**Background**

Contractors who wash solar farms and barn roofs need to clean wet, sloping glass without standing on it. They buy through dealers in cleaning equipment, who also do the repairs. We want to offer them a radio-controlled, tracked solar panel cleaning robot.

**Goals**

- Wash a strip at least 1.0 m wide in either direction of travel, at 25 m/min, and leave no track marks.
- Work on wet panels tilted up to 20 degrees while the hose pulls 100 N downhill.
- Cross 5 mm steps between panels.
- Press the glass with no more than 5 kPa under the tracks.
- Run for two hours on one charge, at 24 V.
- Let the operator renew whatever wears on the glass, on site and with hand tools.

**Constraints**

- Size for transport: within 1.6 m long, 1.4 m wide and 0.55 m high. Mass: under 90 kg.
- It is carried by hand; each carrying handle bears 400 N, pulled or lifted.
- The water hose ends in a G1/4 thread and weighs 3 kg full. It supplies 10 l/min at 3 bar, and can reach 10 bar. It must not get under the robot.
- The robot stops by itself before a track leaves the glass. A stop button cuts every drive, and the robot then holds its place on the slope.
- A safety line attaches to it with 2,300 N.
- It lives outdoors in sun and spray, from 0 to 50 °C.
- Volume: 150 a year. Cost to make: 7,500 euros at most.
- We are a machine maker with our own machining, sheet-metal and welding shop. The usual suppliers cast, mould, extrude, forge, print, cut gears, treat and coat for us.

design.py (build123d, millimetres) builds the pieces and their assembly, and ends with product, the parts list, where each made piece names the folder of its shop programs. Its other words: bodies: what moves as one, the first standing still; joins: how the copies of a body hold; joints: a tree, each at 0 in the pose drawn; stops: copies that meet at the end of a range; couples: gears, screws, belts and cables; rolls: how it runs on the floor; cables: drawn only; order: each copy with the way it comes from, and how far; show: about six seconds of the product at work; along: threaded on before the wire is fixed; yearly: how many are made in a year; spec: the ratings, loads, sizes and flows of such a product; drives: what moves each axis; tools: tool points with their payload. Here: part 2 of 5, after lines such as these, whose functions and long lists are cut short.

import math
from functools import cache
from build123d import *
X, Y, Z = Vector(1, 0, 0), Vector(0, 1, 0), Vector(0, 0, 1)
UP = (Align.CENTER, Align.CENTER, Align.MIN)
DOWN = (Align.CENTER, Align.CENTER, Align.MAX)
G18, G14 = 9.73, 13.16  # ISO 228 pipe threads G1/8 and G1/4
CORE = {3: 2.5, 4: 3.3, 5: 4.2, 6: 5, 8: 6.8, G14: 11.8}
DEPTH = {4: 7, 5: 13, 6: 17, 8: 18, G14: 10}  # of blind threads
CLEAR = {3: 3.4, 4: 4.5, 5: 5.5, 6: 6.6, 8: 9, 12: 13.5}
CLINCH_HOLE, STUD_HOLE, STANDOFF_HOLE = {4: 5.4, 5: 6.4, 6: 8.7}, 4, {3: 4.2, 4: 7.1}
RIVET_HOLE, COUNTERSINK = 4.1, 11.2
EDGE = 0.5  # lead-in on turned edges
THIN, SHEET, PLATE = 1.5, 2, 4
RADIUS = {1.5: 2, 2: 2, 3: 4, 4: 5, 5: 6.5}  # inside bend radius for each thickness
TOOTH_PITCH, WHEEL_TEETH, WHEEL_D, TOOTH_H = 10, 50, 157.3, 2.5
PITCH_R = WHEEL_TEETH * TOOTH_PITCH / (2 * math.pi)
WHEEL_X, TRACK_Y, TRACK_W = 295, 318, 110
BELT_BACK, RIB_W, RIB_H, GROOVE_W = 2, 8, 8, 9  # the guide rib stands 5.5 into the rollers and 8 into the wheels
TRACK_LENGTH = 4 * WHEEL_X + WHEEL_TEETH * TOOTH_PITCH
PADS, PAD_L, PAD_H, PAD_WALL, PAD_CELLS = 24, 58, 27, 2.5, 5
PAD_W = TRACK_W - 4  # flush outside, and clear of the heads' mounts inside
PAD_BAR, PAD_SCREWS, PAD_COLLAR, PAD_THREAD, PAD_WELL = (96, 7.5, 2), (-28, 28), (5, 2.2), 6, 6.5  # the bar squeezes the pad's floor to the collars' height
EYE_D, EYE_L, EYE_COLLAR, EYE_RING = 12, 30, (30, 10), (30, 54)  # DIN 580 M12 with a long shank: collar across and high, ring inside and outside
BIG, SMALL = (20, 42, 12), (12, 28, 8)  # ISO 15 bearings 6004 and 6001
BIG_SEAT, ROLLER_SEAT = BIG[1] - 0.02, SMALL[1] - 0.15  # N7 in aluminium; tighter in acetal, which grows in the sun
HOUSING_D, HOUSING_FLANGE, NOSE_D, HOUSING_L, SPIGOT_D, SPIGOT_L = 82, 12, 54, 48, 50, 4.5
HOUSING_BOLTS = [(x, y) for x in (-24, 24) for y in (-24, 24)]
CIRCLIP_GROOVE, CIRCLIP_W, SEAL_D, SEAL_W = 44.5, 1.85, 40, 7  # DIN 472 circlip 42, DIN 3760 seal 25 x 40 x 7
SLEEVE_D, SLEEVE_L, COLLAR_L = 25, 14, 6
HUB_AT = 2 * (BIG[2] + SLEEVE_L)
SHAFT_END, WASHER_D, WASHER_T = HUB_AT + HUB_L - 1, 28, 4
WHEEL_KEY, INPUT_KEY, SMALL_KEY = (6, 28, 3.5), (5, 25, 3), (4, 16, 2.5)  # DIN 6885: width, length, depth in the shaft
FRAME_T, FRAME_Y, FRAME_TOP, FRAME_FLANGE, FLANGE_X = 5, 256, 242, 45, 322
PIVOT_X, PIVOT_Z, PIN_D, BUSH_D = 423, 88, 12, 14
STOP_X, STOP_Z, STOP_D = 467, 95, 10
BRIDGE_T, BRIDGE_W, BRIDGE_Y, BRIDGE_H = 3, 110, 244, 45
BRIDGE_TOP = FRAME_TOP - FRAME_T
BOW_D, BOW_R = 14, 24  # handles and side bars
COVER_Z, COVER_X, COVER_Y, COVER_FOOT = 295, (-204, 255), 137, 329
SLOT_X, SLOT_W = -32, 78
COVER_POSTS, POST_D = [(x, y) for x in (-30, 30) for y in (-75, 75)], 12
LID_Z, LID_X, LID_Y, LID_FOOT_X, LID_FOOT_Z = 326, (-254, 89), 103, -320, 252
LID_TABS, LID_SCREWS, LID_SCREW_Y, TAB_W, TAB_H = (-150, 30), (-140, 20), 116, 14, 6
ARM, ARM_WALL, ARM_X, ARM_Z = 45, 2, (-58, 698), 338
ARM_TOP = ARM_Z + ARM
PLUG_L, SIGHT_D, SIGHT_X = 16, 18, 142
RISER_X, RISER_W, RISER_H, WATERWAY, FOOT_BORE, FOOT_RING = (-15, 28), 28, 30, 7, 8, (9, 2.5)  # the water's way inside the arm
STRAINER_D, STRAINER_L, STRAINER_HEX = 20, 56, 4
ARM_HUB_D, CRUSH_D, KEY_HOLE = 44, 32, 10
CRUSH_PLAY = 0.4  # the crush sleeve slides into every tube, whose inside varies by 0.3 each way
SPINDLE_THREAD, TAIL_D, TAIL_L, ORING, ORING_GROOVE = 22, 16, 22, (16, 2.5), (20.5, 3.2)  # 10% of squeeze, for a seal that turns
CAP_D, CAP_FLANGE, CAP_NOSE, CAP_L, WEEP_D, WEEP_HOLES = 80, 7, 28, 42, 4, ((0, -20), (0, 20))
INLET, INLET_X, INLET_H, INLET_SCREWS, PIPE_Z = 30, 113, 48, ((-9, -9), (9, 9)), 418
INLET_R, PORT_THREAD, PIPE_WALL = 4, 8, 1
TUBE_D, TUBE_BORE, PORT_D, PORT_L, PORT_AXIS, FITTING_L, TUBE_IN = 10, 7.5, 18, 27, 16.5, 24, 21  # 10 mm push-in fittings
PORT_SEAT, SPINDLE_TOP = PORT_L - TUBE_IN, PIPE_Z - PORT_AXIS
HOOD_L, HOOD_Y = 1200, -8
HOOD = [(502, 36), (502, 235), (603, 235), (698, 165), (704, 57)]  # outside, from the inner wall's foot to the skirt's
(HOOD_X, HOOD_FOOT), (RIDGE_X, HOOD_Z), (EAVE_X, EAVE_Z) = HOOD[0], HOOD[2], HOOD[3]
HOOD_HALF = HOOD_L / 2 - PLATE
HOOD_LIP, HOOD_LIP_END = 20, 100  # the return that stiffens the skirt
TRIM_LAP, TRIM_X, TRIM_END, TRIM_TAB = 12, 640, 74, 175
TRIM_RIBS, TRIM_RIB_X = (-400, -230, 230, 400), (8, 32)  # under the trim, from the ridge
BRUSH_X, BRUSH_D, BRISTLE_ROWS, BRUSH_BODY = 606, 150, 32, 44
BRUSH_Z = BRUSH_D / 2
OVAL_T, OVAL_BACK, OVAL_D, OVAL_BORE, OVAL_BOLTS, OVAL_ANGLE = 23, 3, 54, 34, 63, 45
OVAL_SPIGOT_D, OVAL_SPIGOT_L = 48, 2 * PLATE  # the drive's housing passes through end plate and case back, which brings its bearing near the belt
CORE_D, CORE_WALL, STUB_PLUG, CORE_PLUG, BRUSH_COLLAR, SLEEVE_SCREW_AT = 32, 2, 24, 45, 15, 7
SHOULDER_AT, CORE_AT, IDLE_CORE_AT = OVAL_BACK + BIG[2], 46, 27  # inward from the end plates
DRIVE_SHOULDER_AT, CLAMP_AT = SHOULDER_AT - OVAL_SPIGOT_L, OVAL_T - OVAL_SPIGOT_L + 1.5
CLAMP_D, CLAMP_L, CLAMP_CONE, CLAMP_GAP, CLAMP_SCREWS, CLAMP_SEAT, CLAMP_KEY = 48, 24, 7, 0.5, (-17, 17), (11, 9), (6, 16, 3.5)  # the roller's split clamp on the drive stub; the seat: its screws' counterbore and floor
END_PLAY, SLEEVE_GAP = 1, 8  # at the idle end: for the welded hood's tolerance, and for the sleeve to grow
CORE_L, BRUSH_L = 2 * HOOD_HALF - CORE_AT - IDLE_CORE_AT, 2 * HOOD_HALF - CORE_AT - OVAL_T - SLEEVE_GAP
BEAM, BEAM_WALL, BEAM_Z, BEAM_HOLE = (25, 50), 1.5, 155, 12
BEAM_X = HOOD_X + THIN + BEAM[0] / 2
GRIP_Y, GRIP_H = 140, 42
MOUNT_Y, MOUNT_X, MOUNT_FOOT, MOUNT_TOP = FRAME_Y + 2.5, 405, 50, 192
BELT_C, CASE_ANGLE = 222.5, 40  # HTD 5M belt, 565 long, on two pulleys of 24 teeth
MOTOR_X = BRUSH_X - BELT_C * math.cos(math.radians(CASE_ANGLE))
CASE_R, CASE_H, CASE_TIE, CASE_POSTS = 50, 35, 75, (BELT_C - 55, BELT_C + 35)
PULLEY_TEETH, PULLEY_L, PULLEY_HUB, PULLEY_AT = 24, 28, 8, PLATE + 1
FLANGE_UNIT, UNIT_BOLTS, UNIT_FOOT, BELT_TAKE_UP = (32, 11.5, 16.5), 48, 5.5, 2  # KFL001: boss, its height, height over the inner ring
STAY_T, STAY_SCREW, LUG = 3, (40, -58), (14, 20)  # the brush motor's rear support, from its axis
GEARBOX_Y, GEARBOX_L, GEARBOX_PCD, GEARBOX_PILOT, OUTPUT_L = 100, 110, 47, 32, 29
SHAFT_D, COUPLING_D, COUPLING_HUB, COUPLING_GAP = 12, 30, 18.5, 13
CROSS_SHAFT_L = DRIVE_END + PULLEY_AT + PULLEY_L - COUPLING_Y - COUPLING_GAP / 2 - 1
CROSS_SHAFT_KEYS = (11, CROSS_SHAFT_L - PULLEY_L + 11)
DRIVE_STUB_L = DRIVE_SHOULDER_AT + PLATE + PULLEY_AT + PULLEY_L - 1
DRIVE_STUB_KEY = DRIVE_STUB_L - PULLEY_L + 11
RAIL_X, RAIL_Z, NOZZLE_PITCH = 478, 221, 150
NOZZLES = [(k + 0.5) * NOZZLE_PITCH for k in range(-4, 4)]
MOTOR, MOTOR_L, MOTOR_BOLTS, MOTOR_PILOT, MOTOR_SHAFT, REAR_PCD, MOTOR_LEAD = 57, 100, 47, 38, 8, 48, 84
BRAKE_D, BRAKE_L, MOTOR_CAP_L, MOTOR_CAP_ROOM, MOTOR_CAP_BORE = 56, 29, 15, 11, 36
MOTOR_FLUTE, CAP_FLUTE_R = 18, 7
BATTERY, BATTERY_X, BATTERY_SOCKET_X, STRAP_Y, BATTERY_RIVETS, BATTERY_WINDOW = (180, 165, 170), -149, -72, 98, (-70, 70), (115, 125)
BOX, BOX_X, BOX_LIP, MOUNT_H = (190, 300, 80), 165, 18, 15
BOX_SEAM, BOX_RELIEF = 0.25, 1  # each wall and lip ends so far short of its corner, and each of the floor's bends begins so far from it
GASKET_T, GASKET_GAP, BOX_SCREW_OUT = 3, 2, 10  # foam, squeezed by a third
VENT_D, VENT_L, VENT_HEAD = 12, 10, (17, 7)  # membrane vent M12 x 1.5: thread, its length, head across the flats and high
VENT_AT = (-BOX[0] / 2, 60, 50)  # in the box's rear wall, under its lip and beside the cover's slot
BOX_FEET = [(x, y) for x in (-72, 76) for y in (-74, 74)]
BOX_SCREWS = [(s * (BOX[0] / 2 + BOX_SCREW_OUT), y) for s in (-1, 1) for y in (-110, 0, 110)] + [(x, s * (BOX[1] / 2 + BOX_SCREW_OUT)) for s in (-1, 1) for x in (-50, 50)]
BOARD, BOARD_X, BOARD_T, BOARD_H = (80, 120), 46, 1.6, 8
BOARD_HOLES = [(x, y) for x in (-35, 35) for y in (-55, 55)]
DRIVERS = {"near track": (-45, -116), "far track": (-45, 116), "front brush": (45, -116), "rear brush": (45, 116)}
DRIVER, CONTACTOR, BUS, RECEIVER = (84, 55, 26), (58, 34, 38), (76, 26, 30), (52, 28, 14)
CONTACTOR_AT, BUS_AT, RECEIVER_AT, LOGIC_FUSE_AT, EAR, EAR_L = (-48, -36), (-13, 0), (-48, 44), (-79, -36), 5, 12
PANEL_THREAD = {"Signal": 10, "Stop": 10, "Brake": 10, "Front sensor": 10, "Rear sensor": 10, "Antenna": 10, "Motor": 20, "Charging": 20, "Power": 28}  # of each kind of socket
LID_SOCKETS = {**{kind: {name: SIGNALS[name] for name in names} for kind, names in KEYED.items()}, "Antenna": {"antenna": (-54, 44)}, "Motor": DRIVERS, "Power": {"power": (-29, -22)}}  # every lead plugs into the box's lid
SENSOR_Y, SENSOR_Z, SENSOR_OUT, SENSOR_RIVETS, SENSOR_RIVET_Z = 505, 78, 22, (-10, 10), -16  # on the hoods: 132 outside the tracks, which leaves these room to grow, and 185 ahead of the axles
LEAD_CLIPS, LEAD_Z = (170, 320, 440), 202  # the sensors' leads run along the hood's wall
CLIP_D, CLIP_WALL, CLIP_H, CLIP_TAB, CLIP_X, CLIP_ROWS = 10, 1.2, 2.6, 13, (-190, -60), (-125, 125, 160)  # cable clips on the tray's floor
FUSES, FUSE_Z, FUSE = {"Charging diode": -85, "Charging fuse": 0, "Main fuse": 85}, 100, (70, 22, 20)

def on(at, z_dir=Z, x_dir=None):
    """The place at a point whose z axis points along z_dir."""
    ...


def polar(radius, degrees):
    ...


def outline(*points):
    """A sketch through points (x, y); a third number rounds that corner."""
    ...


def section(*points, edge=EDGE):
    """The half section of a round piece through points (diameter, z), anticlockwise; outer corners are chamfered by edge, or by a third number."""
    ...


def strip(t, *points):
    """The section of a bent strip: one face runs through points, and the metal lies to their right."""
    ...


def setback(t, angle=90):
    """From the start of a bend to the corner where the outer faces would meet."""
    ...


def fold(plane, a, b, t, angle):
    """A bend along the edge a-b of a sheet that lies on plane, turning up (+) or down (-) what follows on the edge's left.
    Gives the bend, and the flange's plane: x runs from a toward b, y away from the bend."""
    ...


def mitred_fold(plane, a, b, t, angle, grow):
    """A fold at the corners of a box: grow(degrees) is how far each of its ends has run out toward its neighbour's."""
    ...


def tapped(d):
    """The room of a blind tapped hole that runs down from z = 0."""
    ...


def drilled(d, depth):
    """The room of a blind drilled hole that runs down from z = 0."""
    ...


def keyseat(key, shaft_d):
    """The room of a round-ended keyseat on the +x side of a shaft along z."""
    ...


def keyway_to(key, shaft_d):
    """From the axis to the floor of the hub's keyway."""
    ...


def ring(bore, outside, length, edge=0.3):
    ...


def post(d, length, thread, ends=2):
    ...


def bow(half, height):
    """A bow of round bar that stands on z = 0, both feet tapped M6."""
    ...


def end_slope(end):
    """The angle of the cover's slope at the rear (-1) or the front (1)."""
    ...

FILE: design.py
@cache
def make_lid():
    """The battery lid: two tabs drop into the cover, and a foot on the far side takes two thumb screws. The underside of its top is z = 0."""
    slope, nose = math.degrees(math.atan2(LID_Z - LID_FOOT_Z, LID_X[0] - LID_FOOT_X)), 82
    back, front, y = LID_X[0] + setback(THIN, slope), LID_X[1] - setback(THIN, nose), LID_Y - setback(THIN)
    wall, length = LID_Z - COVER_Z - setback(THIN), front - back
    toe = wall + (COVER_X[0] - LID_FOOT_X) * math.tan(math.radians(end_slope(-1))) - 1
    with BuildPart() as lid:
        extrude(outline((back, -y), (front, -y), (front, -SLOT_W / 2), (SLOT_X, -SLOT_W / 2, 20), (SLOT_X, SLOT_W / 2, 20), (front, SLOT_W / 2), (front, y), (back, y)), amount=THIN)
        bend, flange = fold(Plane.XY, (back, 1 - y), (back, y - 1), THIN, -slope)
        add(bend)
        slant = math.hypot(LID_Z - LID_FOOT_Z, LID_X[0] - LID_FOOT_X) - setback(THIN, slope)
        extrude(flange * outline((0, 0), (2 * y - 2, 0), (2 * y - 2, slant), (0, slant)), amount=THIN)
        width = y - 1 - SLOT_W / 2
        for start in (y - 1, -SLOT_W / 2):
            bend, flange = fold(Plane.XY, (front, start), (front, start - width), THIN, -nose)
            add(bend)
            extrude(flange * outline((0, 0), (width, 0), (width, wall), (0, wall)), amount=THIN)
        bend, flange = fold(Plane.XY, (front - 1, -y), (back + 1, -y), THIN, -90)  # near wall
        add(bend)
        at = lambda x: front - 1 - x
        tabs = [(at(x) + s * TAB_W / 2, wall + h) for x in LID_TABS for s, h in ((1, 0), (1, TAB_H), (-1, TAB_H), (-1, 0))]
        extrude(flange * outline((0, 0), (length - 2, 0), (at(LID_FOOT_X), toe), (at(COVER_X[0]), wall), *tabs, (-6, wall)), amount=THIN)
        bend, flange = fold(Plane.XY, (back + 1, y), (front - 1, y), THIN, -90)  # far wall
        add(bend)
        at, low = (lambda x: x - back - 1), wall - setback(THIN)
        extrude(flange * outline((0, 0), (length - 2, 0), (length + 3, low), (at(COVER_X[0]), low), (at(COVER_X[0]), wall), (at(LID_FOOT_X), toe)), amount=THIN)
        bend, foot = fold(flange, (at(COVER_X[0] + 12), low), (length - 6, low), THIN, 90)
        add(bend)
        span = length - 6 - at(COVER_X[0] + 12)
        extrude(foot * outline((0, 0), (span, 0), (span, 22, 4), (0, 22, 4)), amount=THIN)
        with Locations(*[(x, LID_SCREW_Y) for x in LID_SCREWS]):
            Hole(CLEAR[5] / 2)
    return lid.part


COVER_POST_L = COVER_Z - THIN - BRIDGE_TOP


@cache
def make_cover_post():
    return post(POST_D, COVER_POST_L, 5)


# ---------------------------------------------------------------- hose arm

SPINDLE_L = SPINDLE_TOP - BRIDGE_TOP
ORING_AT, SPINDLE_BORES = 15, (8, 10.2, 100)  # from the cap's face; small and large bore, depth of the large one
SPINDLE_SOCKET = (10.1, 27)  # across its flats and deep: an ISO 2936 key of 10 holds the spindle through its port while the arm's nut is turned
ARM_HUB_L = ARM_Z - BRIDGE_TOP - HUB_AT
PLUG, SPINDLE_HOLE = ARM - 2 * ARM_WALL - 0.3, BIG[0] + 0.2
PLUG_X = (ARM_X[0] + PLUG_L / 2, ARM_X[1] - PLUG_L / 2)
FOOT_RING_D, RISER_PORT = FOOT_RING[0] + 2 * FOOT_RING[1], ARM / 2 - ARM_WALL


@cache
def make_spindle():
    """Hollow: the water runs down it. Its top carries M20 x 1.5 outside and G1/4 inside; its collar's face is z = 0."""
    small, large, deep = SPINDLE_BORES
    foot = -COLLAR_L - TAIL_L
    with BuildPart() as spindle:
        revolve(section((small, foot), (TAIL_D, foot, 1.5), (TAIL_D, -COLLAR_L), (SLEEVE_D, -COLLAR_L), (SLEEVE_D, 0), (BIG[0], 0), (BIG[0], SPINDLE_L, 1), (large, SPINDLE_L, 0),
                        (large, SPINDLE_L - deep), (small, SPINDLE_L - deep - 0.3 * (large - small))), Axis.Z)
        with Locations((0, 0, SPINDLE_L)):
            add(tapped(G14), mode=Mode.SUBTRACT)
        extrude(hexagon(SPINDLE_SOCKET[0], SPINDLE_L), amount=-SPINDLE_SOCKET[1], mode=Mode.SUBTRACT)
    return spindle.part


CAP_BORE = TAIL_D + 0.5  # only the O-ring touches the tail; the bearings above centre it


@cache
def make_swivel_cap():
    """Under the bridge: its O-ring seals on the spindle's ground tail, and the valve screws into its nose. z runs down from its face."""
    recess, bore = COLLAR_L - BRIDGE_T + 1, COLLAR_L - BRIDGE_T + TAIL_L + 2
    with BuildPart() as cap:
        revolve(section((SPIGOT_D + 0.1, 0), (CAP_D, 0), (CAP_D, CAP_FLANGE), (CAP_NOSE, CAP_FLANGE), (CAP_NOSE, CAP_L), (G14, CAP_L, 0), (G14, CAP_L - DEPTH[G14], 0), (CORE[G14], CAP_L - DEPTH[G14]),
                        (CORE[G14], bore, 0), (CAP_BORE, bore), (CAP_BORE, recess, 1), (SPIGOT_D + 0.1, recess)), Axis.Z)
        with Locations((0, 0, ORING_AT)):
            Cylinder(ORING_GROOVE[0] / 2, ORING_GROOVE[1], mode=Mode.SUBTRACT)
        with Locations(*HOUSING_BOLTS):
            Hole(CLEAR[6] / 2)
        with Locations(*WEEP_HOLES):  # what passes the seal drips out below the bearings
            Hole(WEEP_D / 2)
    return cap.part


@cache
def make_arm_hub():
    with BuildPart() as hub:
        revolve(section((BIG[0] + 0.05, 0), (CRUSH_D, 0), (CRUSH_D, ARM_HUB_L - 14), (ARM_HUB_D, ARM_HUB_L - 8), (ARM_HUB_D, ARM_HUB_L), (BIG[0] + 0.05, ARM_HUB_L)), Axis.Z)
    return hub.part


@cache
def make_crush_sleeve():
    """Inside the arm, round the spindle: it limits how far the nut can draw the tube's walls in."""
    return ring(SPINDLE_HOLE, CRUSH_D, ARM - 2 * ARM_WALL - CRUSH_PLAY, EDGE)


@cache
def make_arm():
    """The swivel's axis is z; the tube's middle is z = 0."""
    with BuildPart() as arm:
        with BuildSketch(Plane.YZ.offset(ARM_X[0])):
            Rectangle(ARM, ARM)
            Rectangle(ARM - 2 * ARM_WALL, ARM - 2 * ARM_WALL, mode=Mode.SUBTRACT)
        extrude(amount=ARM_X[1] - ARM_X[0])
        Hole(SPINDLE_HOLE / 2)
        with Locations((SIGHT_X, 0, 0)):  # over the riser's fitting
            Cylinder(SIGHT_D / 2, ARM, align=UP, mode=Mode.SUBTRACT)
        with Locations((INLET_X, 0, 0)):  # an O-ring lies here, squeezed to the wall's thickness between riser and post
            Cylinder(FOOT_RING_D / 2, ARM, align=UP, mode=Mode.SUBTRACT)
        with Locations(*[(INLET_X + x, y, 0) for x, y in INLET_SCREWS]):
            Cylinder(CLEAR[5] / 2, ARM, align=UP, mode=Mode.SUBTRACT)
            Cylinder(KEY_HOLE / 2, ARM, align=DOWN, mode=Mode.SUBTRACT)  # for the screws' heads and the key
        with Locations(*[on((x, 0, 0), Y) for x in PLUG_X]):
            Cylinder(CLEAR[4] / 2, 2 * ARM, mode=Mode.SUBTRACT)
    return arm.part


@cache
def make_arm_plug():
    """Stiffens the arm's tail, and lets it drain."""
    with BuildPart() as plug:
        with BuildSketch():
            RectangleRounded(PLUG, PLUG, 2)
            Circle(SIGHT_D / 2, mode=Mode.SUBTRACT)
        extrude(amount=PLUG_L / 2, both=True)
        with Locations(on((0, 0, 0), X)):
            Cylinder(4 / 2, PLUG, mode=Mode.SUBTRACT)
    return plug.part


TIP_HOLE = STRAINER_D + 0.2


@cache
def make_tip_block():
    """In the arm's tip, flush with it at z = 0: it holds the strainer, and stays dry."""
    with BuildPart() as block:
        with BuildSketch():
            RectangleRounded(PLUG, PLUG, 2)
            Circle(TIP_HOLE / 2, mode=Mode.SUBTRACT)
        extrude(amount=-PLUG_L)
        with Locations(on((0, 0, -PLUG_L / 2), X)):
            Cylinder(4 / 2, PLUG, mode=Mode.SUBTRACT)
    return block.part


@cache
def make_riser():
    """In the arm, under the inlet post: it turns the water upward. Its top, z = 0, is faced for the O-ring."""
    with BuildPart() as riser:
        with Locations((RISER_X[0], 0, 0)):
            Box(RISER_X[1] - RISER_X[0], RISER_W, RISER_H, align=(Align.MIN, Align.CENTER, Align.MAX))
        with Locations(on((RISER_X[1], 0, -RISER_PORT), X)):
            add(tapped(G14), mode=Mode.SUBTRACT)
            add(drilled(WATERWAY, RISER_X[1]), mode=Mode.SUBTRACT)
        add(drilled(FOOT_BORE, RISER_PORT + FOOT_BORE / 2), mode=Mode.SUBTRACT)
        with Locations(*INLET_SCREWS):
            Hole(CLEAR[5] / 2)
    return riser.part


ARM_TUBE_X = (INLET_X + RISER_X[1] + FITTING_L - TUBE_IN, ARM_X[1] - STRAINER_L - FITTING_L + TUBE_IN)


@cache
def make_arm_tube():
    return ring(TUBE_BORE, TUBE_D, ARM_TUBE_X[1] - ARM_TUBE_X[0], 0)


PORT_H = PIPE_Z - ARM_TOP


@cache
def make_inlet_post():
    """Fed through its foot, which is faced for the O-ring. Three G1/4 ports: a coupling for a hand lance at -y, the relief valve at +y, the pipe to the swivel at -x."""
    with BuildPart() as inlet:
        with BuildSketch():
            RectangleRounded(INLET, INLET, INLET_R)
        extrude(amount=INLET_H)
        for way in (-X, Y, -Y):
            with Locations(on(Z * PORT_H + way * (INLET / 2), way)):
                Cylinder(CORE[G14] / 2, INLET / 2, align=DOWN, mode=Mode.SUBTRACT)
                Cylinder(G14 / 2, PORT_THREAD, align=DOWN, mode=Mode.SUBTRACT)
        Cylinder(FOOT_BORE / 2, PORT_H, align=UP, mode=Mode.SUBTRACT)
        with Locations(*[on((x, y, 0), -Z) for x, y in INLET_SCREWS]):
            add(tapped(5), mode=Mode.SUBTRACT)
    return inlet.part


ARM_PIPE_L = INLET_X - INLET / 2 - FITTING_L + TUBE_IN - PORT_SEAT


@cache
def make_arm_pipe():
    return ring(TUBE_D - 2 * PIPE_WALL, TUBE_D, ARM_PIPE_L, 0)


# ---------------------------------------------------------------- heads

def about_brush(points):
    return [(x - BRUSH_X, z - BRUSH_Z, *rest) for x, z, *rest in points]


OVAL_HOLES = [polar(s * OVAL_BOLTS / 2, OVAL_ANGLE) for s in (-1, 1)]


@cache
def make_hood():
    """The brush's axis is y."""
    with BuildPart() as hood:
        extrude(Plane.XZ * strip(THIN, *about_brush(HOOD)), amount=HOOD_HALF, both=True)
        eave, foot = (Vector(x, 0, z) for x, z in about_brush(HOOD[3:]))
        half = HOOD_HALF - HOOD_LIP_END
        bend, lip = fold(Plane(foot, Y, Y.cross(foot - eave)), (-half, 0), (half, 0), THIN, 90)
        add(bend)
        extrude(lip * outline((0, 0), (2 * half, 0), (2 * half, HOOD_LIP - setback(THIN), 6), (0, HOOD_LIP - setback(THIN), 6)), amount=THIN)
        rivets = [s * SENSOR_Y + k - HOOD_Y for s in (-1, 1) for k in SENSOR_RIVETS]
        clips = [s * y - HOOD_Y for s in (-1, 1) for y in LEAD_CLIPS]
        for row, z, d in ((NOZZLES, RAIL_Z, 10), (rivets, SENSOR_Z + SENSOR_RIVET_Z, RIVET_HOLE), (clips, LEAD_Z + CLIP_TAB, CLINCH_HOLE[4])):
            with Locations(*[on((HOOD_X - BRUSH_X, y, z - BRUSH_Z), X) for y in row]):
                Cylinder(d / 2, THIN, align=UP, mode=Mode.SUBTRACT)
        with Locations(*[(BEAM_X - BRUSH_X, s * GRIP_Y, HOOD_Z - BRUSH_Z) for s in (-1, 1)]):
            Hole(CLEAR[6] / 2, THIN)
    return hood.part


@cache
def make_hood_trim():
    """Laps onto the hood's top and stands out over its slope on three folded triangles; its origin is on the ridge."""
    out, run, drop = TRIM_X - RIDGE_X, EAVE_X - RIDGE_X - 2, HOOD_Z - EAVE_Z - 3
    with BuildPart() as trim:
        extrude(outline((-TRIM_LAP, -HOOD_HALF), (0, -HOOD_HALF), (out, TRIM_END - HOOD_HALF), (out, HOOD_HALF - TRIM_END), (0, HOOD_HALF), (-TRIM_LAP, HOOD_HALF)), amount=THIN)
        crease = math.hypot(out, TRIM_END)
        along, across = run * out / crease, run * TRIM_END / crease
        angle, high = math.degrees(math.atan2(drop, across)), math.hypot(drop, across) - 3
        for a, b, tip in (((0, HOOD_HALF), (out, HOOD_HALF - TRIM_END), along), ((out, TRIM_END - HOOD_HALF), (0, -HOOD_HALF), crease - along)):
            bend, facet = fold(Plane.XY, a, b, THIN, -angle)
            add(bend)
            extrude(facet * outline((0, 0), (crease, 0), (tip, high, 1)), amount=THIN)
        bend, tab = fold(Plane.XY, (out, TRIM_TAB), (out, -TRIM_TAB), THIN, -math.degrees(math.atan2(drop, run - out)))
        add(bend)
        extrude(tab * outline((0, 0), (2 * TRIM_TAB, 0), (TRIM_TAB, math.hypot(drop, run - out) - 2, 3)), amount=THIN)
    return trim.part


@cache
def make_trim_rib():
    """Stands on the hood's slope, and carries the trim; its origin is on the ridge."""
    fall = (HOOD_Z - EAVE_Z) / (EAVE_X - RIDGE_X)
    with BuildPart() as rib:
        extrude(outline(*[(x, -x * fall) for x in TRIM_RIB_X], *[(x, 0) for x in TRIM_RIB_X[::-1]]), amount=PLATE)
    return rib.part


@cache
def make_idle_end_plate():
    """x outward and y up from the brush's axis."""
    corner = RADIUS[THIN] + THIN
    with BuildPart() as plate:
        extrude(outline(*about_brush([(HOOD_X, HOOD_FOOT, 2), (624, HOOD_FOOT, 40), (660, 118, 24), (700, 118, 2), (*HOOD[3], corner), (*HOOD[2], corner), (*HOOD[1], corner)])), amount=PLATE)
        Hole(SHAFT_D / 2 + 1)
        with Locations(*OVAL_HOLES):
            Hole(CLEAR[6] / 2)
    return plate.part


@cache
def make_drive_end_plate():
    with BuildPart() as plate:
        add(make_idle_end_plate())
        Hole(OVAL_SPIGOT_D / 2 + 0.15)
        with Locations(polar(CASE_TIE, 180 - CASE_ANGLE)):
            Hole(CLINCH_HOLE[6] / 2)
    return plate.part


@cache
def make_beam():
    with BuildPart() as beam:
        with BuildSketch(Plane.XZ):
            Rectangle(*BEAM)
            Rectangle(BEAM[0] - 2 * BEAM_WALL, BEAM[1] - 2 * BEAM_WALL, mode=Mode.SUBTRACT)
        extrude(amount=HOOD_HALF, both=True)
        with Locations((0, -GRIP_Y), (0, GRIP_Y)):  # the handle's screws go in from below, through holes that also vent the tube
            Hole(CLEAR[6] / 2)
            Cylinder(BEAM_HOLE / 2, BEAM[1], align=DOWN, mode=Mode.SUBTRACT)
    return beam.part


@cache
def make_near_mount():
    """x along the robot and y up from the pivot, z outward from the inner face."""
    back, front, top = MOUNT_X - PIVOT_X, HOOD_X - PIVOT_X, MOUNT_TOP - PIVOT_Z - setback(PLATE)
    with BuildPart() as mount:
        extrude(outline((back, MOUNT_FOOT - PIVOT_Z, 6), (front, MOUNT_FOOT - PIVOT_Z), (front, top), (back, top)), amount=PLATE)
        bend, gusset = fold(Plane.XY, (back, top), (front, top), PLATE, -90)
        add(bend)
        extrude(gusset * outline((0, 0), (front - back, 0), (front - back, 112), (6, 24, 6), (0, 24)), amount=PLATE)
        with BuildSketch():
            Circle(PIN_D / 2 + 0.15)
            with Locations((STOP_X - PIVOT_X, STOP_Z - PIVOT_Z)):
                Circle(CLEAR[6] / 2)
        extrude(amount=PLATE, mode=Mode.SUBTRACT)
    return mount.part


@cache
def make_far_mount():
    with BuildPart() as mount:
        add(make_near_mount())
        mirror(about=Plane.XY, mode=Mode.REPLACE)
    return mount.part


STOP_L = 14


@cache
def make_stop_pin():
    return ring(6, STOP_D, STOP_L, EDGE)


GEARBOX_BOLTS = [polar(GEARBOX_PCD / 2, 45 + 90 * k) for k in range(4)]


@cache
def make_motor_plate():
    """x outward and y up from the motor's axis."""
    wall = HOOD_X - MOTOR_X
    with BuildPart() as plate:
        extrude(outline((-29, 29, 6), (-29, -29, 10), (20, -80, 10), (wall, -80), (wall, -14), (27, -14, 6), (27, 29, 6)), amount=PLATE)
        Hole(GEARBOX_PILOT / 2 + 0.1)
        with Locations(*GEARBOX_BOLTS):
            Hole(CLEAR[4] / 2)
    return plate.part


def motor_end():
    """The motor's square, with its four corner flutes."""
    with BuildSketch() as sketch:
        RectangleRounded(MOTOR, MOTOR, 2)
        with GridLocations(MOTOR, MOTOR, 2, 2):
            RectangleRounded(MOTOR_FLUTE, MOTOR_FLUTE, CAP_FLUTE_R, mode=Mode.SUBTRACT)
    return sketch.sketch


@cache
def make_motor_stay():
    """Lies on the motor's rear face, x outward and y up from its axis; the wide hole takes up the weldment's tolerance."""
    with BuildPart() as stay:
        with BuildSketch():
            Circle(MOTOR / 2)
            with Locations(STAY_SCREW):
                Circle(WASHER_D / 2)
            make_hull()
            add(motor_end())
        extrude(amount=STAY_T)
        Hole(7)
        with Locations(*[(x, -y) for x, y in REAR_BOLTS]):
            Hole(CLEAR[3] / 2)
        with Locations(STAY_SCREW):
            Hole(5)
    return stay.part


@cache
def make_stay_lug():
    (back, half), wall = LUG, HOOD_X - MOTOR_X - STAY_SCREW[0]
    with BuildPart() as lug:
        extrude(outline((-back, -half, 8), (wall, -half), (wall, half), (-back, half, 8)), amount=PLATE)
        Hole(CLINCH_HOLE[6] / 2)
    return lug.part


@cache
def make_hood_handle():
    return bow(GRIP_Y, GRIP_H)


BEAM_TOP = BEAM_Z + BEAM[1] / 2
PILLAR_L = HOOD_Z - THIN - BEAM_TOP


@cache
def make_handle_pillar():
    """Leads the handle's load past the thin hood into the beam."""
    return ring(CLEAR[6], BOW_D, PILLAR_L, EDGE)


@cache
def make_brush_housing():
    """An oval flange; its back is z = 0, and its seat, for a bearing and a lip seal, opens toward the brush."""
    with BuildPart() as housing:
        with BuildSketch() as oval:
            Circle(OVAL_D / 2)
            with Locations((-OVAL_BOLTS / 2, 0), (OVAL_BOLTS / 2, 0)):
                Circle(8)
            make_hull()
        extrude(amount=OVAL_T)
        with Locations((0, 0, OVAL_T)):
            CounterBoreHole(OVAL_BORE / 2, BIG_SEAT / 2, OVAL_T - OVAL_BACK)
        chamfer(housing.edges().filter_by(GeomType.CIRCLE).group_by(Axis.Z)[-1].filter_by(lambda e: abs(e.radius - BIG_SEAT / 2) < 0.01), EDGE)
        with Locations((-OVAL_BOLTS / 2, 0), (OVAL_BOLTS / 2, 0)):
            Hole(6 / 2)
    return housing.part


@cache
def make_drive_housing():
    """The same, with its back cut down to a spigot."""
    with BuildPart() as housing:
        add(make_brush_housing())
        with BuildSketch():
            Circle(OVAL_BOLTS)
            Circle(OVAL_SPIGOT_D / 2, mode=Mode.SUBTRACT)
        extrude(amount=OVAL_SPIGOT_L, mode=Mode.SUBTRACT)
        chamfer(housing.faces().sort_by(Axis.Z)[0].outer_wire().edges(), EDGE)
    return housing.part


PLUG_D, STUB_BORE, PLUG_BORE = CORE_D - 2 * CORE_WALL - 0.35, (20, 18), (22, 26)
CLAMP_FACE, STUB_NECK, STUB_SEAT = CORE_AT - CLAMP_AT, DRIVE_SHOULDER_AT - CLAMP_AT, DRIVE_STUB_L + 1 - PULLEY_L  # on the core plug; on the drive stub, where its journal and its pulley begin
CRADLE_KEYWAY = (CLAMP_KEY[0], CLAMP_KEY[1] + 1, keyway_to(CLAMP_KEY, BIG[0]))
IDLE_SHOULDER, IDLE_STUB_L = IDLE_CORE_AT - SHOULDER_AT - END_PLAY, IDLE_CORE_AT - OVAL_BACK + 1


@cache
def make_core_tube():
    """Its driven end is z = 0."""
    with BuildPart() as tube:
        Cylinder(CORE_D / 2, CORE_L, align=DOWN)
        Hole(CORE_D / 2 - CORE_WALL)
        with Locations(on((0, 0, -SLEEVE_SCREW_AT), Y)):
            Cylinder(CLEAR[5] / 2, 2 * CORE_D, mode=Mode.SUBTRACT)
    return tube.part


@cache
def make_idle_stub():
    """Plugs into the core tube, whose end is z = 0."""
    flange = IDLE_CORE_AT - OVAL_T - 1.5
    with BuildPart() as stub:
        revolve(section((0, -STUB_PLUG), (PLUG_D, -STUB_PLUG, 1), (PLUG_D, 0), (CORE_D, 0), (CORE_D, flange), (SLEEVE_D, flange), (SLEEVE_D, IDLE_SHOULDER), (BIG[0], IDLE_SHOULDER),
                        (BIG[0], IDLE_STUB_L), (0, IDLE_STUB_L)), Axis.Z)
        with Locations(on((0, 0, -STUB_PLUG), -Z)):
            add(drilled(*STUB_BORE), mode=Mode.SUBTRACT)
    return stub.part


@cache
def make_core_plug():
    """In the core tube's driven end, z = 0. Its keyed cradle, at +x, centres it on the drive stub's journal."""
    floor, middle = CLAMP_FACE - CLAMP_L - CLAMP_GAP, CLAMP_FACE - CLAMP_L / 2
    with BuildPart() as plug:
        revolve(section((0, -CORE_PLUG), (PLUG_D, -CORE_PLUG, 1), (PLUG_D, 0), (CLAMP_D, 0, CLAMP_CONE), (CLAMP_D, CLAMP_FACE), (BIG[0], CLAMP_FACE), (BIG[0], floor), (0, floor)), Axis.Z)
        with Locations((0, 0, floor)):
            Box(CLAMP_D, CLAMP_D, CLAMP_D, align=(Align.MAX, Align.CENTER, Align.MIN), mode=Mode.SUBTRACT)
        with BuildSketch(Plane.YZ), Locations((0, middle)):
            SlotOverall(CRADLE_KEYWAY[1], CRADLE_KEYWAY[0], rotation=90)
        extrude(amount=CRADLE_KEYWAY[2], mode=Mode.SUBTRACT)
        with Locations(*[on((CLAMP_D / 2, y, middle), X) for y in CLAMP_SCREWS]):
            CounterBoreHole(CLEAR[6] / 2, CLAMP_SEAT[0] / 2, CLAMP_D / 2 - CLAMP_SEAT[1])
        with Locations(on((0, 0, -SLEEVE_SCREW_AT), Y)):
            Cylinder(5 / 2, CORE_D, mode=Mode.SUBTRACT)
        with Locations(on((0, 0, -CORE_PLUG), -Z)):
            add(drilled(*PLUG_BORE), mode=Mode.SUBTRACT)
    return plug.part


@cache
def make_clamp_cap():
    """The clamp's other half, at -x; two screws draw it onto the journal across the gap."""
    with BuildPart() as cap:
        add(ring(BIG[0], CLAMP_D, CLAMP_L, EDGE))
        with Locations((-CLAMP_GAP, 0)):
            Box(CLAMP_D, CLAMP_D, CLAMP_L, align=(Align.MIN, Align.CENTER, Align.MIN), mode=Mode.SUBTRACT)
        with Locations(*[on((0, y, CLAMP_L / 2), X) for y in CLAMP_SCREWS]):
            Hole(6 / 2)
    return cap.part


@cache
def make_drive_stub():
    """Stays in the head with its bearing and pulley when the roller comes out; its bearing's shoulder is z = 0."""
    tip = STUB_NECK - CLAMP_L
    with BuildPart() as stub:
        revolve(section((0, tip), (BIG[0], tip), (BIG[0], STUB_NECK), (SLEEVE_D, STUB_NECK), (SLEEVE_D, 0), (BIG[0], 0), (BIG[0], STUB_SEAT), (SHAFT_D, STUB_SEAT), (SHAFT_D, DRIVE_STUB_L),
                        (0, DRIVE_STUB_L)), Axis.Z)
        with Locations((0, 0, STUB_NECK - CLAMP_L / 2)):
            add(keyseat(CLAMP_KEY, BIG[0]), mode=Mode.SUBTRACT)
        with Locations((0, 0, DRIVE_STUB_KEY)):
            add(keyseat(SMALL_KEY, SHAFT_D), mode=Mode.SUBTRACT)
    return stub.part

@cache
def make_cross_shaft():
    with BuildPart() as shaft:
        revolve(section((0, 0), (SHAFT_D, 0), (SHAFT_D, CROSS_SHAFT_L), (0, CROSS_SHAFT_L)), Axis.Z)
        with Locations(*[(0, 0, z) for z in CROSS_SHAFT_KEYS]):
            add(keyseat(SMALL_KEY, SHAFT_D), mode=Mode.SUBTRACT)
    return shaft.part


REAR_BOLTS = [polar(REAR_PCD / 2, a) for a in (30, 150, 270)]
UNIT_HOLES = [(0, s * UNIT_BOLTS / 2) for s in (-1, 1)]


@cache
def make_motor_cap():
    """Covers the brush motor's rear shaft."""
    with BuildPart() as cap:
        extrude(motor_end(), amount=MOTOR_CAP_L)
        Cylinder(MOTOR_CAP_BORE / 2, MOTOR_CAP_ROOM, align=UP, mode=Mode.SUBTRACT)
        with Locations(*REAR_BOLTS):
            Hole(CLEAR[3] / 2)
    return cap.part


def case_outline(radius):
    """The brush's axis is the origin, the cross shaft lies at +x."""
    with BuildSketch() as sketch:
        SlotCenterPoint((BELT_C / 2, 0), (0, 0), 2 * radius)
    return sketch.sketch


@cache
def make_case_back():
    with BuildPart() as back:
        extrude(case_outline(CASE_R - THIN - 0.8), amount=PLATE)  # the gap to the rim drains the case
        Hole(OVAL_SPIGOT_D / 2 + 0.15)
        with Locations(*[polar(s * OVAL_BOLTS / 2, 180 - CASE_ANGLE - OVAL_ANGLE) for s in (-1, 1)], (CASE_TIE, 0)):
            Hole(CLEAR[6] / 2)
        with Locations(*[(x, 0) for x in CASE_POSTS]):
            Hole(CLEAR[5] / 2)
        with Locations((BELT_C, 0)):
            Hole(11)
        with BuildSketch(), Locations(*[(BELT_C + x, y) for x, y in UNIT_HOLES]):  # the flange bearing slides to tension the belt; the slots keep its bolts from turning
            RectangleRounded(2 * BELT_TAKE_UP + CLEAR[6], CLEAR[6], 0.5)
        extrude(amount=PLATE, mode=Mode.SUBTRACT)
    return back.part


RIM_SEAM = 0.4


@cache
def make_case_rim():
    with BuildPart() as rim:
        with BuildSketch():
            add(case_outline(CASE_R))
            add(case_outline(CASE_R - THIN), mode=Mode.SUBTRACT)
            with Locations((BELT_C / 2, -CASE_R)):  # the welded seam, underneath
                Rectangle(RIM_SEAM, 4 * THIN, mode=Mode.SUBTRACT)
        extrude(amount=CASE_H)
    return rim.part


@cache
def make_case_lid():
    with BuildPart() as lid:
        extrude(case_outline(CASE_R), amount=THIN)
    return lid.part


CASE_POST_L = CASE_H - PLATE


@cache
def make_case_post():
    return post(POST_D, CASE_POST_L, 5, ends=1)


TUBE_PLAY = 1.5  # each end of a rail's tube stops short of its seat, for wet, warm polyamide to grow
TUBE_END = PORT_SEAT + TUBE_PLAY
LONG_TUBE, SHORT_TUBE = NOZZLE_PITCH - 2 * TUBE_END, NOZZLE_PITCH / 2 - 2 * TUBE_END


@cache
def make_spray_tube():
    return ring(TUBE_BORE, TUBE_D, LONG_TUBE, 0)


@cache
def make_feed_tube():
    return ring(TUBE_BORE, TUBE_D, SHORT_TUBE, 0)


# ---------------------------------------------------------------- battery and electronics box

@cache
def make_battery_tray():
    """Four sides keep the battery from sliding."""
    x, y = (size / 2 for size in BATTERY[:2])
    with BuildPart() as tray:
        with BuildSketch():
            Rectangle(2 * x, 2 * y)
            RectangleRounded(*BATTERY_WINDOW, 10, mode=Mode.SUBTRACT)  # drains
        extrude(amount=SHEET)
        for a, b in (((x, y - 3), (x, 3 - y)), ((-x, 3 - y), (-x, y - 3)), ((3 - x, y), (x - 3, y)), ((x - 3, -y), (3 - x, -y))):
            bend, side = fold(Plane.XY, a, b, SHEET, 90)
            add(bend)
            extrude(side * outline((0, 0), (math.dist(a, b), 0), (math.dist(a, b), 22, 4), (0, 22, 4)), amount=SHEET)
        with Locations(*[(k, 0) for k in BATTERY_RIVETS]):
            Hole(RIVET_HOLE / 2)
    return tray.part


# Each unit on the box's floor: piece, size, place, turn
UNITS = [("Motor driver", DRIVER, at, 180 * (at[1] > 0)) for at in DRIVERS.values()] + [("Contactor", CONTACTOR, CONTACTOR_AT, 90), ("Bus block", BUS, BUS_AT, 90), ("Receiver", RECEIVER, RECEIVER_AT, 90),
                                                                                   ("Logic fuse", FUSE, LOGIC_FUSE_AT, 90)]


def ears(size, at, turn):
    return [(at[0] + x, at[1] + y) for x, y in (polar(s * (size[0] / 2 - EAR), turn) for s in (-1, 1))]


@cache
def make_box():
    """Four walls with outward lips; closed studs fill every hole in its floor, and it breathes through a vent in its rear wall."""
    # At each corner the two sheets meet edge to edge from the floor to the lips' tips. The seam is TIG welded and dressed flush under the gasket; the beads are left off
    x, y, wall = BOX[0] / 2 - setback(SHEET), BOX[1] / 2 - setback(SHEET), BOX[2] - 2 * setback(SHEET)
    lip, cut = BOX_LIP - RADIUS[SHEET], BOX_RELIEF
    to_wall = lambda angle: (cut + RADIUS[SHEET] - BOX_SEAM) * math.sin(math.radians(angle))
    to_lip = lambda angle: setback(SHEET) * (1 - math.cos(math.radians(angle)))
    with BuildPart() as box:
        with BuildSketch():
            Rectangle(2 * x, 2 * y)
            with GridLocations(2 * x, 2 * y, 2, 2):
                Rectangle(2 * cut, 2 * cut, mode=Mode.SUBTRACT)
            with Locations(*BOX_FEET, *[p for _, *unit in UNITS for p in ears(*unit)]):
                Circle(STUD_HOLE / 2, mode=Mode.SUBTRACT)
            with Locations(*[(BOARD_X + a, b) for a, b in BOARD_HOLES]):
                Circle(STANDOFF_HOLE[3] / 2, mode=Mode.SUBTRACT)
        extrude(amount=SHEET)
        for a, b in (((x, y - cut), (x, cut - y)), ((-x, cut - y), (-x, y - cut)), ((cut - x, y), (x - cut, y)), ((x - cut, -y), (cut - x, -y))):
            left, right, out = -to_wall(90), math.dist(a, b) + to_wall(90), to_lip(90)
            bend, side = mitred_fold(Plane.XY, a, b, SHEET, 90, to_wall)
            add(bend)
            extrude(side * outline((left, 0), (right, 0), (right, wall), (left, wall)), amount=SHEET)
            bend, top = mitred_fold(side, (left, wall), (right, wall), SHEET, -90, to_lip)
            add(bend)
            extrude(top * outline((-out, 0), (right - left + out, 0), (right - left + out + lip, lip), (-out - lip, lip)), amount=SHEET)
        with Locations(*[(a, b, BOX[2]) for a, b in BOX_SCREWS]):
            Hole(STANDOFF_HOLE[4] / 2, SHEET)
        with Locations(on(VENT_AT, -X)):
            Hole(VENT_D / 2 + 0.1, SHEET)
    return box.part


def box_top(hole):
    with BuildSketch() as top:
        RectangleRounded(BOX[0] + 2 * BOX_LIP, BOX[1] + 2 * BOX_LIP, 6)
        with Locations(*BOX_SCREWS):
            Circle(hole / 2, mode=Mode.SUBTRACT)
    return top.sketch


@cache
def make_box_gasket():
    """Drawn at its free thickness; the lid stops on the lips' standoffs."""
    with BuildPart() as gasket:
        extrude(box_top(STANDOFF_HOLE[4] + 0.2), amount=GASKET_T)
        with BuildSketch():
            RectangleRounded(BOX[0], BOX[1], 4)
        extrude(amount=GASKET_T, mode=Mode.SUBTRACT)
    return gasket.part


@cache
def make_box_lid():
    with BuildPart() as lid:
        extrude(box_top(CLEAR[4]), amount=SHEET)
        for kind, places in LID_SOCKETS.items():
            with Locations(*places.values()):
                Hole(PANEL_THREAD[kind] / 2 + 0.1)
    return lid.part


@cache
def make_control_board():
    with BuildPart() as board:
        with BuildSketch():
            Rectangle(*BOARD)
            with Locations(*BOARD_HOLES):
                Circle(3.2 / 2, mode=Mode.SUBTRACT)
        extrude(amount=BOARD_T)
    return board.part


# ---------------------------------------------------------------- bought: fasteners

CARRIAGE = {6: (14.2, 3.6, 3), 8: (20, 4.5, 5)}  # head, its height, depth of the square neck: M8 to DIN 603; M6 to ISO 8678, whose short neck ends inside the case back


def hexagon(across, z=0):
    with BuildSketch(Plane.XY.offset(z)) as sketch:
        RegularPolygon(across / 2, 6, major_radius=False)
    return sketch.sketch


@cache
def make_screw(standard, d, length):
    """The face that bears on the work is z = 0, and the shank points down."""
    tip = ((0, -length), (d, -length, 0.1 * d))
    with BuildPart() as screw:
        if standard == "ISO4762":
            head, high, key = {3: (5.5, 3, 2.5), 4: (7, 4, 3), 5: (8.5, 5, 4), 6: (10, 6, 5), 8: (13, 8, 6)}[d]
            revolve(section(*tip, (d, 0), (head, 0, 0), (head, high, 0.1 * d), (0, high)), Axis.Z)
        elif standard == "ISO7380":
            head, high, key = {3: (5.7, 1.65, 2), 4: (7.6, 2.2, 2.5), 5: (9.5, 2.75, 3), 6: (10.5, 3.3, 4)}[d]
            revolve(section(*tip, (d, 0), (head, 0, 0), (head, 0.15 * high), (0.8 * head, 0.66 * high), (1.25 * key, high), (0, high)), Axis.Z)
        elif standard == "ISO10642":
            high, key = 0, 3
            revolve(section(*tip, (d, -0.62 * d), (2.24 * d, 0, 0), (0, 0), edge=0), Axis.Z)
        else:  # ISO4026
            high, key = 0, d / 2
            revolve(section(*tip, (d, 0, 0), (0, 0)), Axis.Z)
        extrude(hexagon(key, high), amount=-0.42 * d, mode=Mode.SUBTRACT)
    return screw.part


@cache
def make_carriage_bolt(d, length):
    head, high, neck = CARRIAGE[d]
    dome = (head ** 2 / 4 + high ** 2) / (2 * high)
    with BuildPart() as bolt:
        with Locations((0, 0, high - dome)):
            Sphere(dome)
        split(bisect_by=Plane.XY, keep=Keep.TOP)
        Box(d, d, neck, align=DOWN)
        revolve(section((0, -length), (d, -length, 0.1 * d), (d, -neck, 0), (0, -neck)), Axis.Z)
    return bolt.part


@cache
def make_eye_bolt():
    """The collar's seat is z = 0, and the ring lies in the xz plane."""
    (collar, high), (inside, outside) = EYE_COLLAR, EYE_RING
    wire = (outside - inside) / 2
    with BuildPart() as eye:
        revolve(section((0, -EYE_L), (EYE_D, -EYE_L, 1), (EYE_D, 0), (collar, 0), (collar, high / 2), (wire / 2, high), (0, high), edge=0), Axis.Z)
        with Locations(on((0, 0, outside / 2), Y)):
            Torus((inside + wire) / 2, wire / 2)
    return eye.part


@cache
def make_nut(d, across, high):
    with BuildPart() as nut:
        extrude(hexagon(across), amount=high)
        revolve(section((d, 0, 0), (1.16 * across, 0, 0.08 * across), (1.16 * across, high, 0.08 * across), (d, high, 0)), Axis.Z, mode=Mode.INTERSECT)
    return nut.part


@cache
def make_washer(bore, outside, t):
    return ring(bore, outside, t, 0)


@cache
def make_clinch_nut(d):
    body, high = {4: (7.9, 2), 5: (8.7, 2), 6: (11, 4)}[d]
    with BuildPart() as nut:
        revolve(section((d, -0.9), (CLINCH_HOLE[d], -0.9), (CLINCH_HOLE[d], 0), (body, 0), (body, high), (d, high), edge=0), Axis.Z)
    return nut.part


@cache
def make_stud(length):
    """Its head is flush with the sheet's far face, z = 0."""
    with BuildPart() as stud:
        revolve(section((0, 0), (STUD_HOLE, 0, 0), (STUD_HOLE, length, 0.4), (0, length)), Axis.Z)
    return stud.part


@cache
def make_blind_standoff():
    with BuildPart() as standoff:
        Cylinder(STANDOFF_HOLE[3] / 2, BOARD_H, align=UP)
        with Locations((0, 0, BOARD_H)):
            Hole(3 / 2, 4)
    return standoff.part


@cache
def make_thumb_screw():
    with BuildPart() as screw:
        revolve(section((0, -8), (5, -8), (5, 0), (20, 0), (20, 4), (0, 4)), Axis.Z)
    return screw.part


@cache
def make_blind_rivet(grip):
    with BuildPart() as rivet:
        revolve(section((0, -grip - 4), (4.2, -grip - 4), (5.8, -grip - 1.2), (5.8, -grip), (4, -grip), (4, 0), (8, 0), (8, 0.5), (5.5, 1.4), (2.4, 1.7), (2.4, 0.5), (0, 0.5), edge=0), Axis.Z)
    return rivet.part


@cache
def make_key(key):
    """Its middle is the origin; it lies on x = 0, along z."""
    with BuildPart() as part:
        with BuildSketch(Plane.YZ):
            SlotOverall(key[1], key[0], rotation=90)
        extrude(amount=key[0])
    return part.part


@cache
def make_circlip():
    outer = CIRCLIP_GROOVE / 2
    with BuildPart() as clip:
        with BuildSketch():
            Circle(outer)
            with Locations((0, -0.8)):
                Circle(outer - 3.3, mode=Mode.SUBTRACT)
            with Locations((-6.3, -18.2), (6.3, -18.2)):
                Circle(2.9)
                Circle(1.25, mode=Mode.SUBTRACT)
            Rectangle(7, CIRCLIP_GROOVE, align=(Align.CENTER, Align.MAX), mode=Mode.SUBTRACT)
        extrude(amount=1.75)
    return clip.part


PIN_L, PIN_HOLE_AT = 24, 16.2  # leaves room for the welded head's tolerance


@cache
def make_clevis_pin():
    with BuildPart() as pin:
        revolve(section((0, -PIN_L), (PIN_D - 0.05, -PIN_L, 1.5), (PIN_D - 0.05, 0), (20, 0, 0), (20, 4, 1), (0, 4)), Axis.Z)
        with Locations(on((0, 0, -PIN_HOLE_AT), X)):
            Cylinder(3.2 / 2, 2 * PIN_D, mode=Mode.SUBTRACT)
    return pin.part


@cache
def make_r_clip():
    wire, loop, bend, y = 2.5, 6, 5, 8
    grip = (PIN_D + wire) / 2 + 0.05
    x = math.sqrt((grip + bend) ** 2 - y ** 2)
    back = -x - math.sqrt((bend + loop) ** 2 - (y - loop) ** 2)
    f, g, tip = loop / (loop + bend), grip / (grip + bend), 45 + back - loop - wire / 2
    with BuildPart() as clip:
        with BuildLine() as path:
            Line((tip, 0), (back, 0))
            a = TangentArc((back, 0), (back + f * (-x - back), loop + f * (y - loop)), tangent=(-1, 0))
            b = TangentArc(a @ 1, (-g * x, g * y), tangent=a % 1)
            c = TangentArc(b @ 1, (g * x, g * y), tangent=b % 1)
            TangentArc(c @ 1, (x + 0.77 * bend, y - 0.64 * bend), tangent=c % 1)
        with BuildSketch(Plane((tip, 0, 0), z_dir=(-1, 0, 0))):
            Circle(wire / 2)
        sweep(path=path.line)
    return clip.part


# ---------------------------------------------------------------- bought: bearings, seals, belts

@cache
def make_inner_ring(size):
    return ring(size[0], 0.68 * size[0] + 0.32 * size[1], size[2])


@cache
def make_outer_ring(size):
    return ring(0.68 * size[0] + 0.32 * size[1] + 0.2, size[1], size[2])


@cache
def make_lip_seal(d):
    """Its open side is z = 0."""
    with BuildPart() as seal:
        revolve(section((d - 3.6, 0), (d, 0), (d, SEAL_W), (SLEEVE_D + 3, SEAL_W), (SLEEVE_D + 3, 5), (SLEEVE_D, 2), (SLEEVE_D + 3, 0.4), (SLEEVE_D + 5, 0.8),
                        (SLEEVE_D + 5, 5), (d - 3.6, 5), edge=0.3), Axis.Z)
    return seal.part


INSERT_D, INSERT_SCREW_Z, INSERT_SCREWS = 20, 14, (0, 120)


@cache
def make_flange_bearing():
    """The housing with its outer ring, which swivels in it; its foot is z = 0."""
    with BuildPart() as housing:
        with BuildSketch():
            Circle(FLANGE_UNIT[0] / 2 + 3)
            with Locations(*UNIT_HOLES):
                Circle(7.5)
            make_hull()
        extrude(amount=UNIT_FOOT)
        Cylinder(FLANGE_UNIT[0] / 2, FLANGE_UNIT[1], align=UP)
        Hole(INSERT_D / 2 + 0.1)
        with Locations(*UNIT_HOLES):
            Hole(7 / 2)
    return housing.part


@cache
def make_bearing_insert():
    """The flange bearing's inner ring."""
    with BuildPart() as insert:
        revolve(section((SHAFT_D, 1.5), (INSERT_D, 1.5), (INSERT_D, FLANGE_UNIT[2]), (SHAFT_D, FLANGE_UNIT[2]), edge=0.3), Axis.Z)
        with Locations(*[Rot(0, 0, a) * on((0, 0, INSERT_SCREW_Z), X) for a in INSERT_SCREWS]):
            Cylinder(4 / 2, INSERT_D, align=UP, mode=Mode.SUBTRACT)
    return insert.part


JAW, SPIDER_D, SPIDER_T = 50, 16, 10  # degrees that a jaw takes
COUPLING_SCREW_Z = -(COUPLING_GAP + COUPLING_HUB) / 2


def sector(inner, middle, angle):
    """A sector of the coupling's section."""
    with BuildSketch() as sketch:
        add(outline((0, 0), polar(COUPLING_D, middle - angle / 2), polar(COUPLING_D, middle + angle / 2)))
        Circle(COUPLING_D / 2, mode=Mode.INTERSECT)
        Circle(inner / 2, mode=Mode.SUBTRACT)
    return sketch.sketch


@cache
def make_coupling():
    """One hub of the jaw coupling, whose middle is z = 0; a set screw bears on its key."""
    face = -COUPLING_GAP / 2
    with BuildPart() as hub:
        revolve(section((SHAFT_D, face - COUPLING_HUB), (COUPLING_D, face - COUPLING_HUB), (COUPLING_D, face, 0), (SHAFT_D, face, 0)), Axis.Z)
        with BuildSketch(Plane.XY.offset(face)):
            add([sector(SPIDER_D, middle, JAW) for middle in (45, 225)])
        extrude(amount=(COUPLING_GAP + SPIDER_T) / 2)
        with Locations((0, 0, face)):
            Box(keyway_to(SMALL_KEY, SHAFT_D), SMALL_KEY[0], COUPLING_HUB, align=(Align.MIN, Align.CENTER, Align.MAX), mode=Mode.SUBTRACT)
        with Locations(on((0, 0, COUPLING_SCREW_Z), X)):
            Cylinder(4 / 2, COUPLING_D, align=UP, mode=Mode.SUBTRACT)
    return hub.part


@cache
def make_coupling_spider():
    with BuildPart() as spider:
        with BuildSketch():
            Circle(SPIDER_D / 2)
            add([sector(SHAFT_D, middle, 90 - JAW) for middle in range(0, 360, 90)])
            Circle(SHAFT_D / 2 - 1, mode=Mode.SUBTRACT)
        extrude(amount=SPIDER_T / 2, both=True)
    return spider.part


@cache
def make_o_ring(size):
    with BuildPart() as seal:
        Torus((size[0] + size[1]) / 2, size[1] / 2)
    return seal.part


@cache
def make_pivot_bush():
    with BuildPart() as bush:
        revolve(section((PIN_D, -FRAME_T), (BUSH_D, -FRAME_T), (BUSH_D, 0), (20, 0), (20, 1), (PIN_D, 1), edge=0.2), Axis.Z)
    return bush.part


def along_belt(centres, radius, s, height):
    """The point s along a belt's pitch line, clockwise from the top of the wheel at the origin, and height outside it; and the outward way there."""
    s %= 2 * centres + 2 * math.pi * radius
    for x, out, way in ((0, math.pi / 2, 1), (centres, -math.pi / 2, -1)):
        if s < centres + math.pi * radius:
            turn = out - max(s - centres, 0) / radius
            normal = Vector(math.cos(turn), math.sin(turn))
            return Vector(x + way * min(s, centres), 0) + normal * (radius + height), normal
        s -= centres + math.pi * radius


def toothed_loop(centres, pitch, teeth, land, back, tooth):
    """A timing belt's outline on two equal wheels; land and back are radii, tooth is (root width, tip width, height)."""
    radius, (root, tip, high) = pitch * teeth / (2 * math.pi), tooth
    flanks = ((-root / 2, 0), (-tip / 2, high), (tip / 2, high), (root / 2, 0))
    inside = [along_belt(centres, radius, k * pitch + u, land - radius - h)[0] for k in range(round(2 * centres / pitch + teeth)) for u, h in flanks]
    with BuildSketch() as loop:
        SlotCenterPoint((centres / 2, 0), (0, 0), 2 * back)
        add(outline(*[(p.X, p.Y) for p in inside]), mode=Mode.SUBTRACT)
    return loop.sketch


def pad_places():
    """Where the pads sit on the belt's back, each over a tooth; y points outward."""
    spots = [along_belt(2 * WHEEL_X, PITCH_R, WHEEL_X + TOOTH_PITCH / 2 + k * TRACK_LENGTH / PADS, WHEEL_D / 2 + BELT_BACK - PITCH_R) for k in range(PADS)]
    return [on(point + Z * (TRACK_W - PAD_W) / 2, Z, normal.cross(Z)) for point, normal in spots]


def pad_collars(pad):
    """The tops of the two threaded collars under a pad."""
    return [pad * on((0, PAD_COLLAR[1], z), Y) for z in PAD_SCREWS]


COLLARS = [collar for pad in pad_places() for collar in pad_collars(pad)]


@cache
def make_track_belt():
    """Every seventh tooth holds two threaded inserts, whose collars stand out of its back."""
    with BuildPart() as belt:
        extrude(toothed_loop(2 * WHEEL_X, TOOTH_PITCH, WHEEL_TEETH, WHEEL_D / 2, WHEEL_D / 2 + BELT_BACK, (5.3, 3.5, TOOTH_H)), amount=TRACK_W / 2, both=True)
        with BuildSketch():  # guide rib, without the notches that let it bend
            SlotCenterPoint((WHEEL_X, 0), (0, 0), WHEEL_D + 1)
            SlotCenterPoint((WHEEL_X, 0), (0, 0), WHEEL_D - 2 * RIB_H, mode=Mode.SUBTRACT)
        extrude(amount=RIB_W / 2, both=True)
        with Locations(*COLLARS):
            Cylinder(PAD_COLLAR[0] / 2, PAD_COLLAR[1] + 1, align=DOWN)
            Cylinder(3 / 2, PAD_THREAD, align=DOWN, mode=Mode.SUBTRACT)
    return belt.part


PULLEY_D = 37.05


@cache
def make_brush_belt():
    with BuildPart() as belt:
        extrude(toothed_loop(BELT_C, 5, PULLEY_TEETH, PULLEY_D / 2 + 0.02, PULLEY_D / 2 + 1.75, (3, 1.8, 1.9)), amount=15 / 2, both=True)
    return belt.part


@cache
def make_pulley():
    with BuildPart() as pulley:
        revolve(section((SHAFT_D, 0), (27, 0), (27, PULLEY_HUB), (42, PULLEY_HUB), (42, PULLEY_HUB + 1.5), (PULLEY_D, PULLEY_HUB + 1.5), (PULLEY_D, PULLEY_L - 1.5),
                        (42, PULLEY_L - 1.5), (42, PULLEY_L), (SHAFT_D, PULLEY_L), edge=0.3), Axis.Z)
        with BuildSketch(Plane.XY.offset(PULLEY_HUB + 1.5)):
            with PolarLocations(PULLEY_D / 2, PULLEY_TEETH):
                add(outline((0.3, 1.7), (-2.16, 1.1), (-2.16, -1.1), (0.3, -1.7)))
        extrude(amount=PULLEY_L - PULLEY_HUB - 3, mode=Mode.SUBTRACT)
        Box(keyway_to(SMALL_KEY, SHAFT_D), SMALL_KEY[0], PULLEY_L, align=(Align.MIN, Align.CENTER, Align.MIN), mode=Mode.SUBTRACT)
        with Locations(on((0, 0, PULLEY_HUB / 2), X)):
            Cylinder(4 / 2, 14, align=UP, mode=Mode.SUBTRACT)
    return pulley.part


SLEEVE_SEATS = [on(Y * s * (BRUSH_BODY / 2 - 1) - Z * SLEEVE_SCREW_AT, Y * s) for s in (-1, 1)]


@cache
def make_bristle_sleeve():
    """Rows of nylon tufts in a plastic body. Two screws hold its bare collar, at z = 0; its other end is free to grow."""
    rows = [polar(r, (k + u) * 360 / BRISTLE_ROWS) for k in range(BRISTLE_ROWS) for r, u in ((BRUSH_BODY / 2, -0.4), (0.37 * BRUSH_D, -0.36), (BRUSH_D / 2, -0.04),
                                                                                             (BRUSH_D / 2, 0.04), (0.37 * BRUSH_D, 0.36), (BRUSH_BODY / 2, 0.4))]
    with BuildPart() as sleeve:
        Cylinder(BRUSH_BODY / 2, BRUSH_COLLAR, align=DOWN)
        with BuildSketch(Plane.XY.offset(-BRUSH_COLLAR)):
            add(outline(*rows))
        extrude(amount=BRUSH_COLLAR - BRUSH_L)
        Hole(CORE_D / 2 + 0.1)
        with Locations(*SLEEVE_SEATS):
            Cylinder(10.5 / 2, 2, align=UP, mode=Mode.SUBTRACT)
            Cylinder(CLEAR[5] / 2, BRUSH_BODY / 2, align=DOWN, mode=Mode.SUBTRACT)
    return sleeve.part


# ---------------------------------------------------------------- bought: motors and gearing

MOTOR_CORNERS = [(x, y) for x in (-MOTOR_BOLTS / 2, MOTOR_BOLTS / 2) for y in (-MOTOR_BOLTS / 2, MOTOR_BOLTS / 2)]
MOTOR_FLANGE, LEAD_H = 6, 8


def d_shaft(z, play=0):
    """The section of a motor's shaft, with its flat at +y."""
    with BuildSketch(Plane.XY.offset(z)) as sketch:
        Circle(MOTOR_SHAFT / 2 + play)
        with Locations((0, MOTOR_SHAFT - 1 + play)):
            Rectangle(MOTOR_SHAFT, MOTOR_SHAFT, mode=Mode.SUBTRACT)
    return sketch.sketch


@cache
def make_motor_stator():
    """The front face is z = 0; the lead leaves at +y."""
    with BuildPart() as stator:
        with BuildSketch():
            RectangleRounded(MOTOR, MOTOR, 2)
        extrude(amount=-MOTOR_L)
        with BuildSketch(Plane.XY.offset(-MOTOR_FLANGE)):  # room for the screws
            with GridLocations(MOTOR, MOTOR, 2, 2):
                RectangleRounded(MOTOR_FLUTE, MOTOR_FLUTE, 3)
        extrude(amount=-MOTOR_L, mode=Mode.SUBTRACT)
        Cylinder(MOTOR_PILOT / 2, 2, align=UP)
        with Locations(on((0, MOTOR / 2, -MOTOR_LEAD), Y)):
            Cylinder(7, LEAD_H, align=UP)
        revolve(section((0, -MOTOR_L), (MOTOR_SHAFT + 0.1, -MOTOR_L), (MOTOR_SHAFT + 0.1, 14 - MOTOR_L), (29, 14 - MOTOR_L), (29, -14), (MOTOR_SHAFT + 0.1, -14), (MOTOR_SHAFT + 0.1, 2), (0, 2), edge=0),
                Axis.Z, mode=Mode.SUBTRACT)
        with Locations(*MOTOR_CORNERS):
            Hole(CLEAR[4] / 2, MOTOR_FLANGE)
        with Locations(*[(x, y, -MOTOR_L) for x, y in REAR_BOLTS]):
            Cylinder(3 / 2, 9, align=UP, mode=Mode.SUBTRACT)
    return stator.part
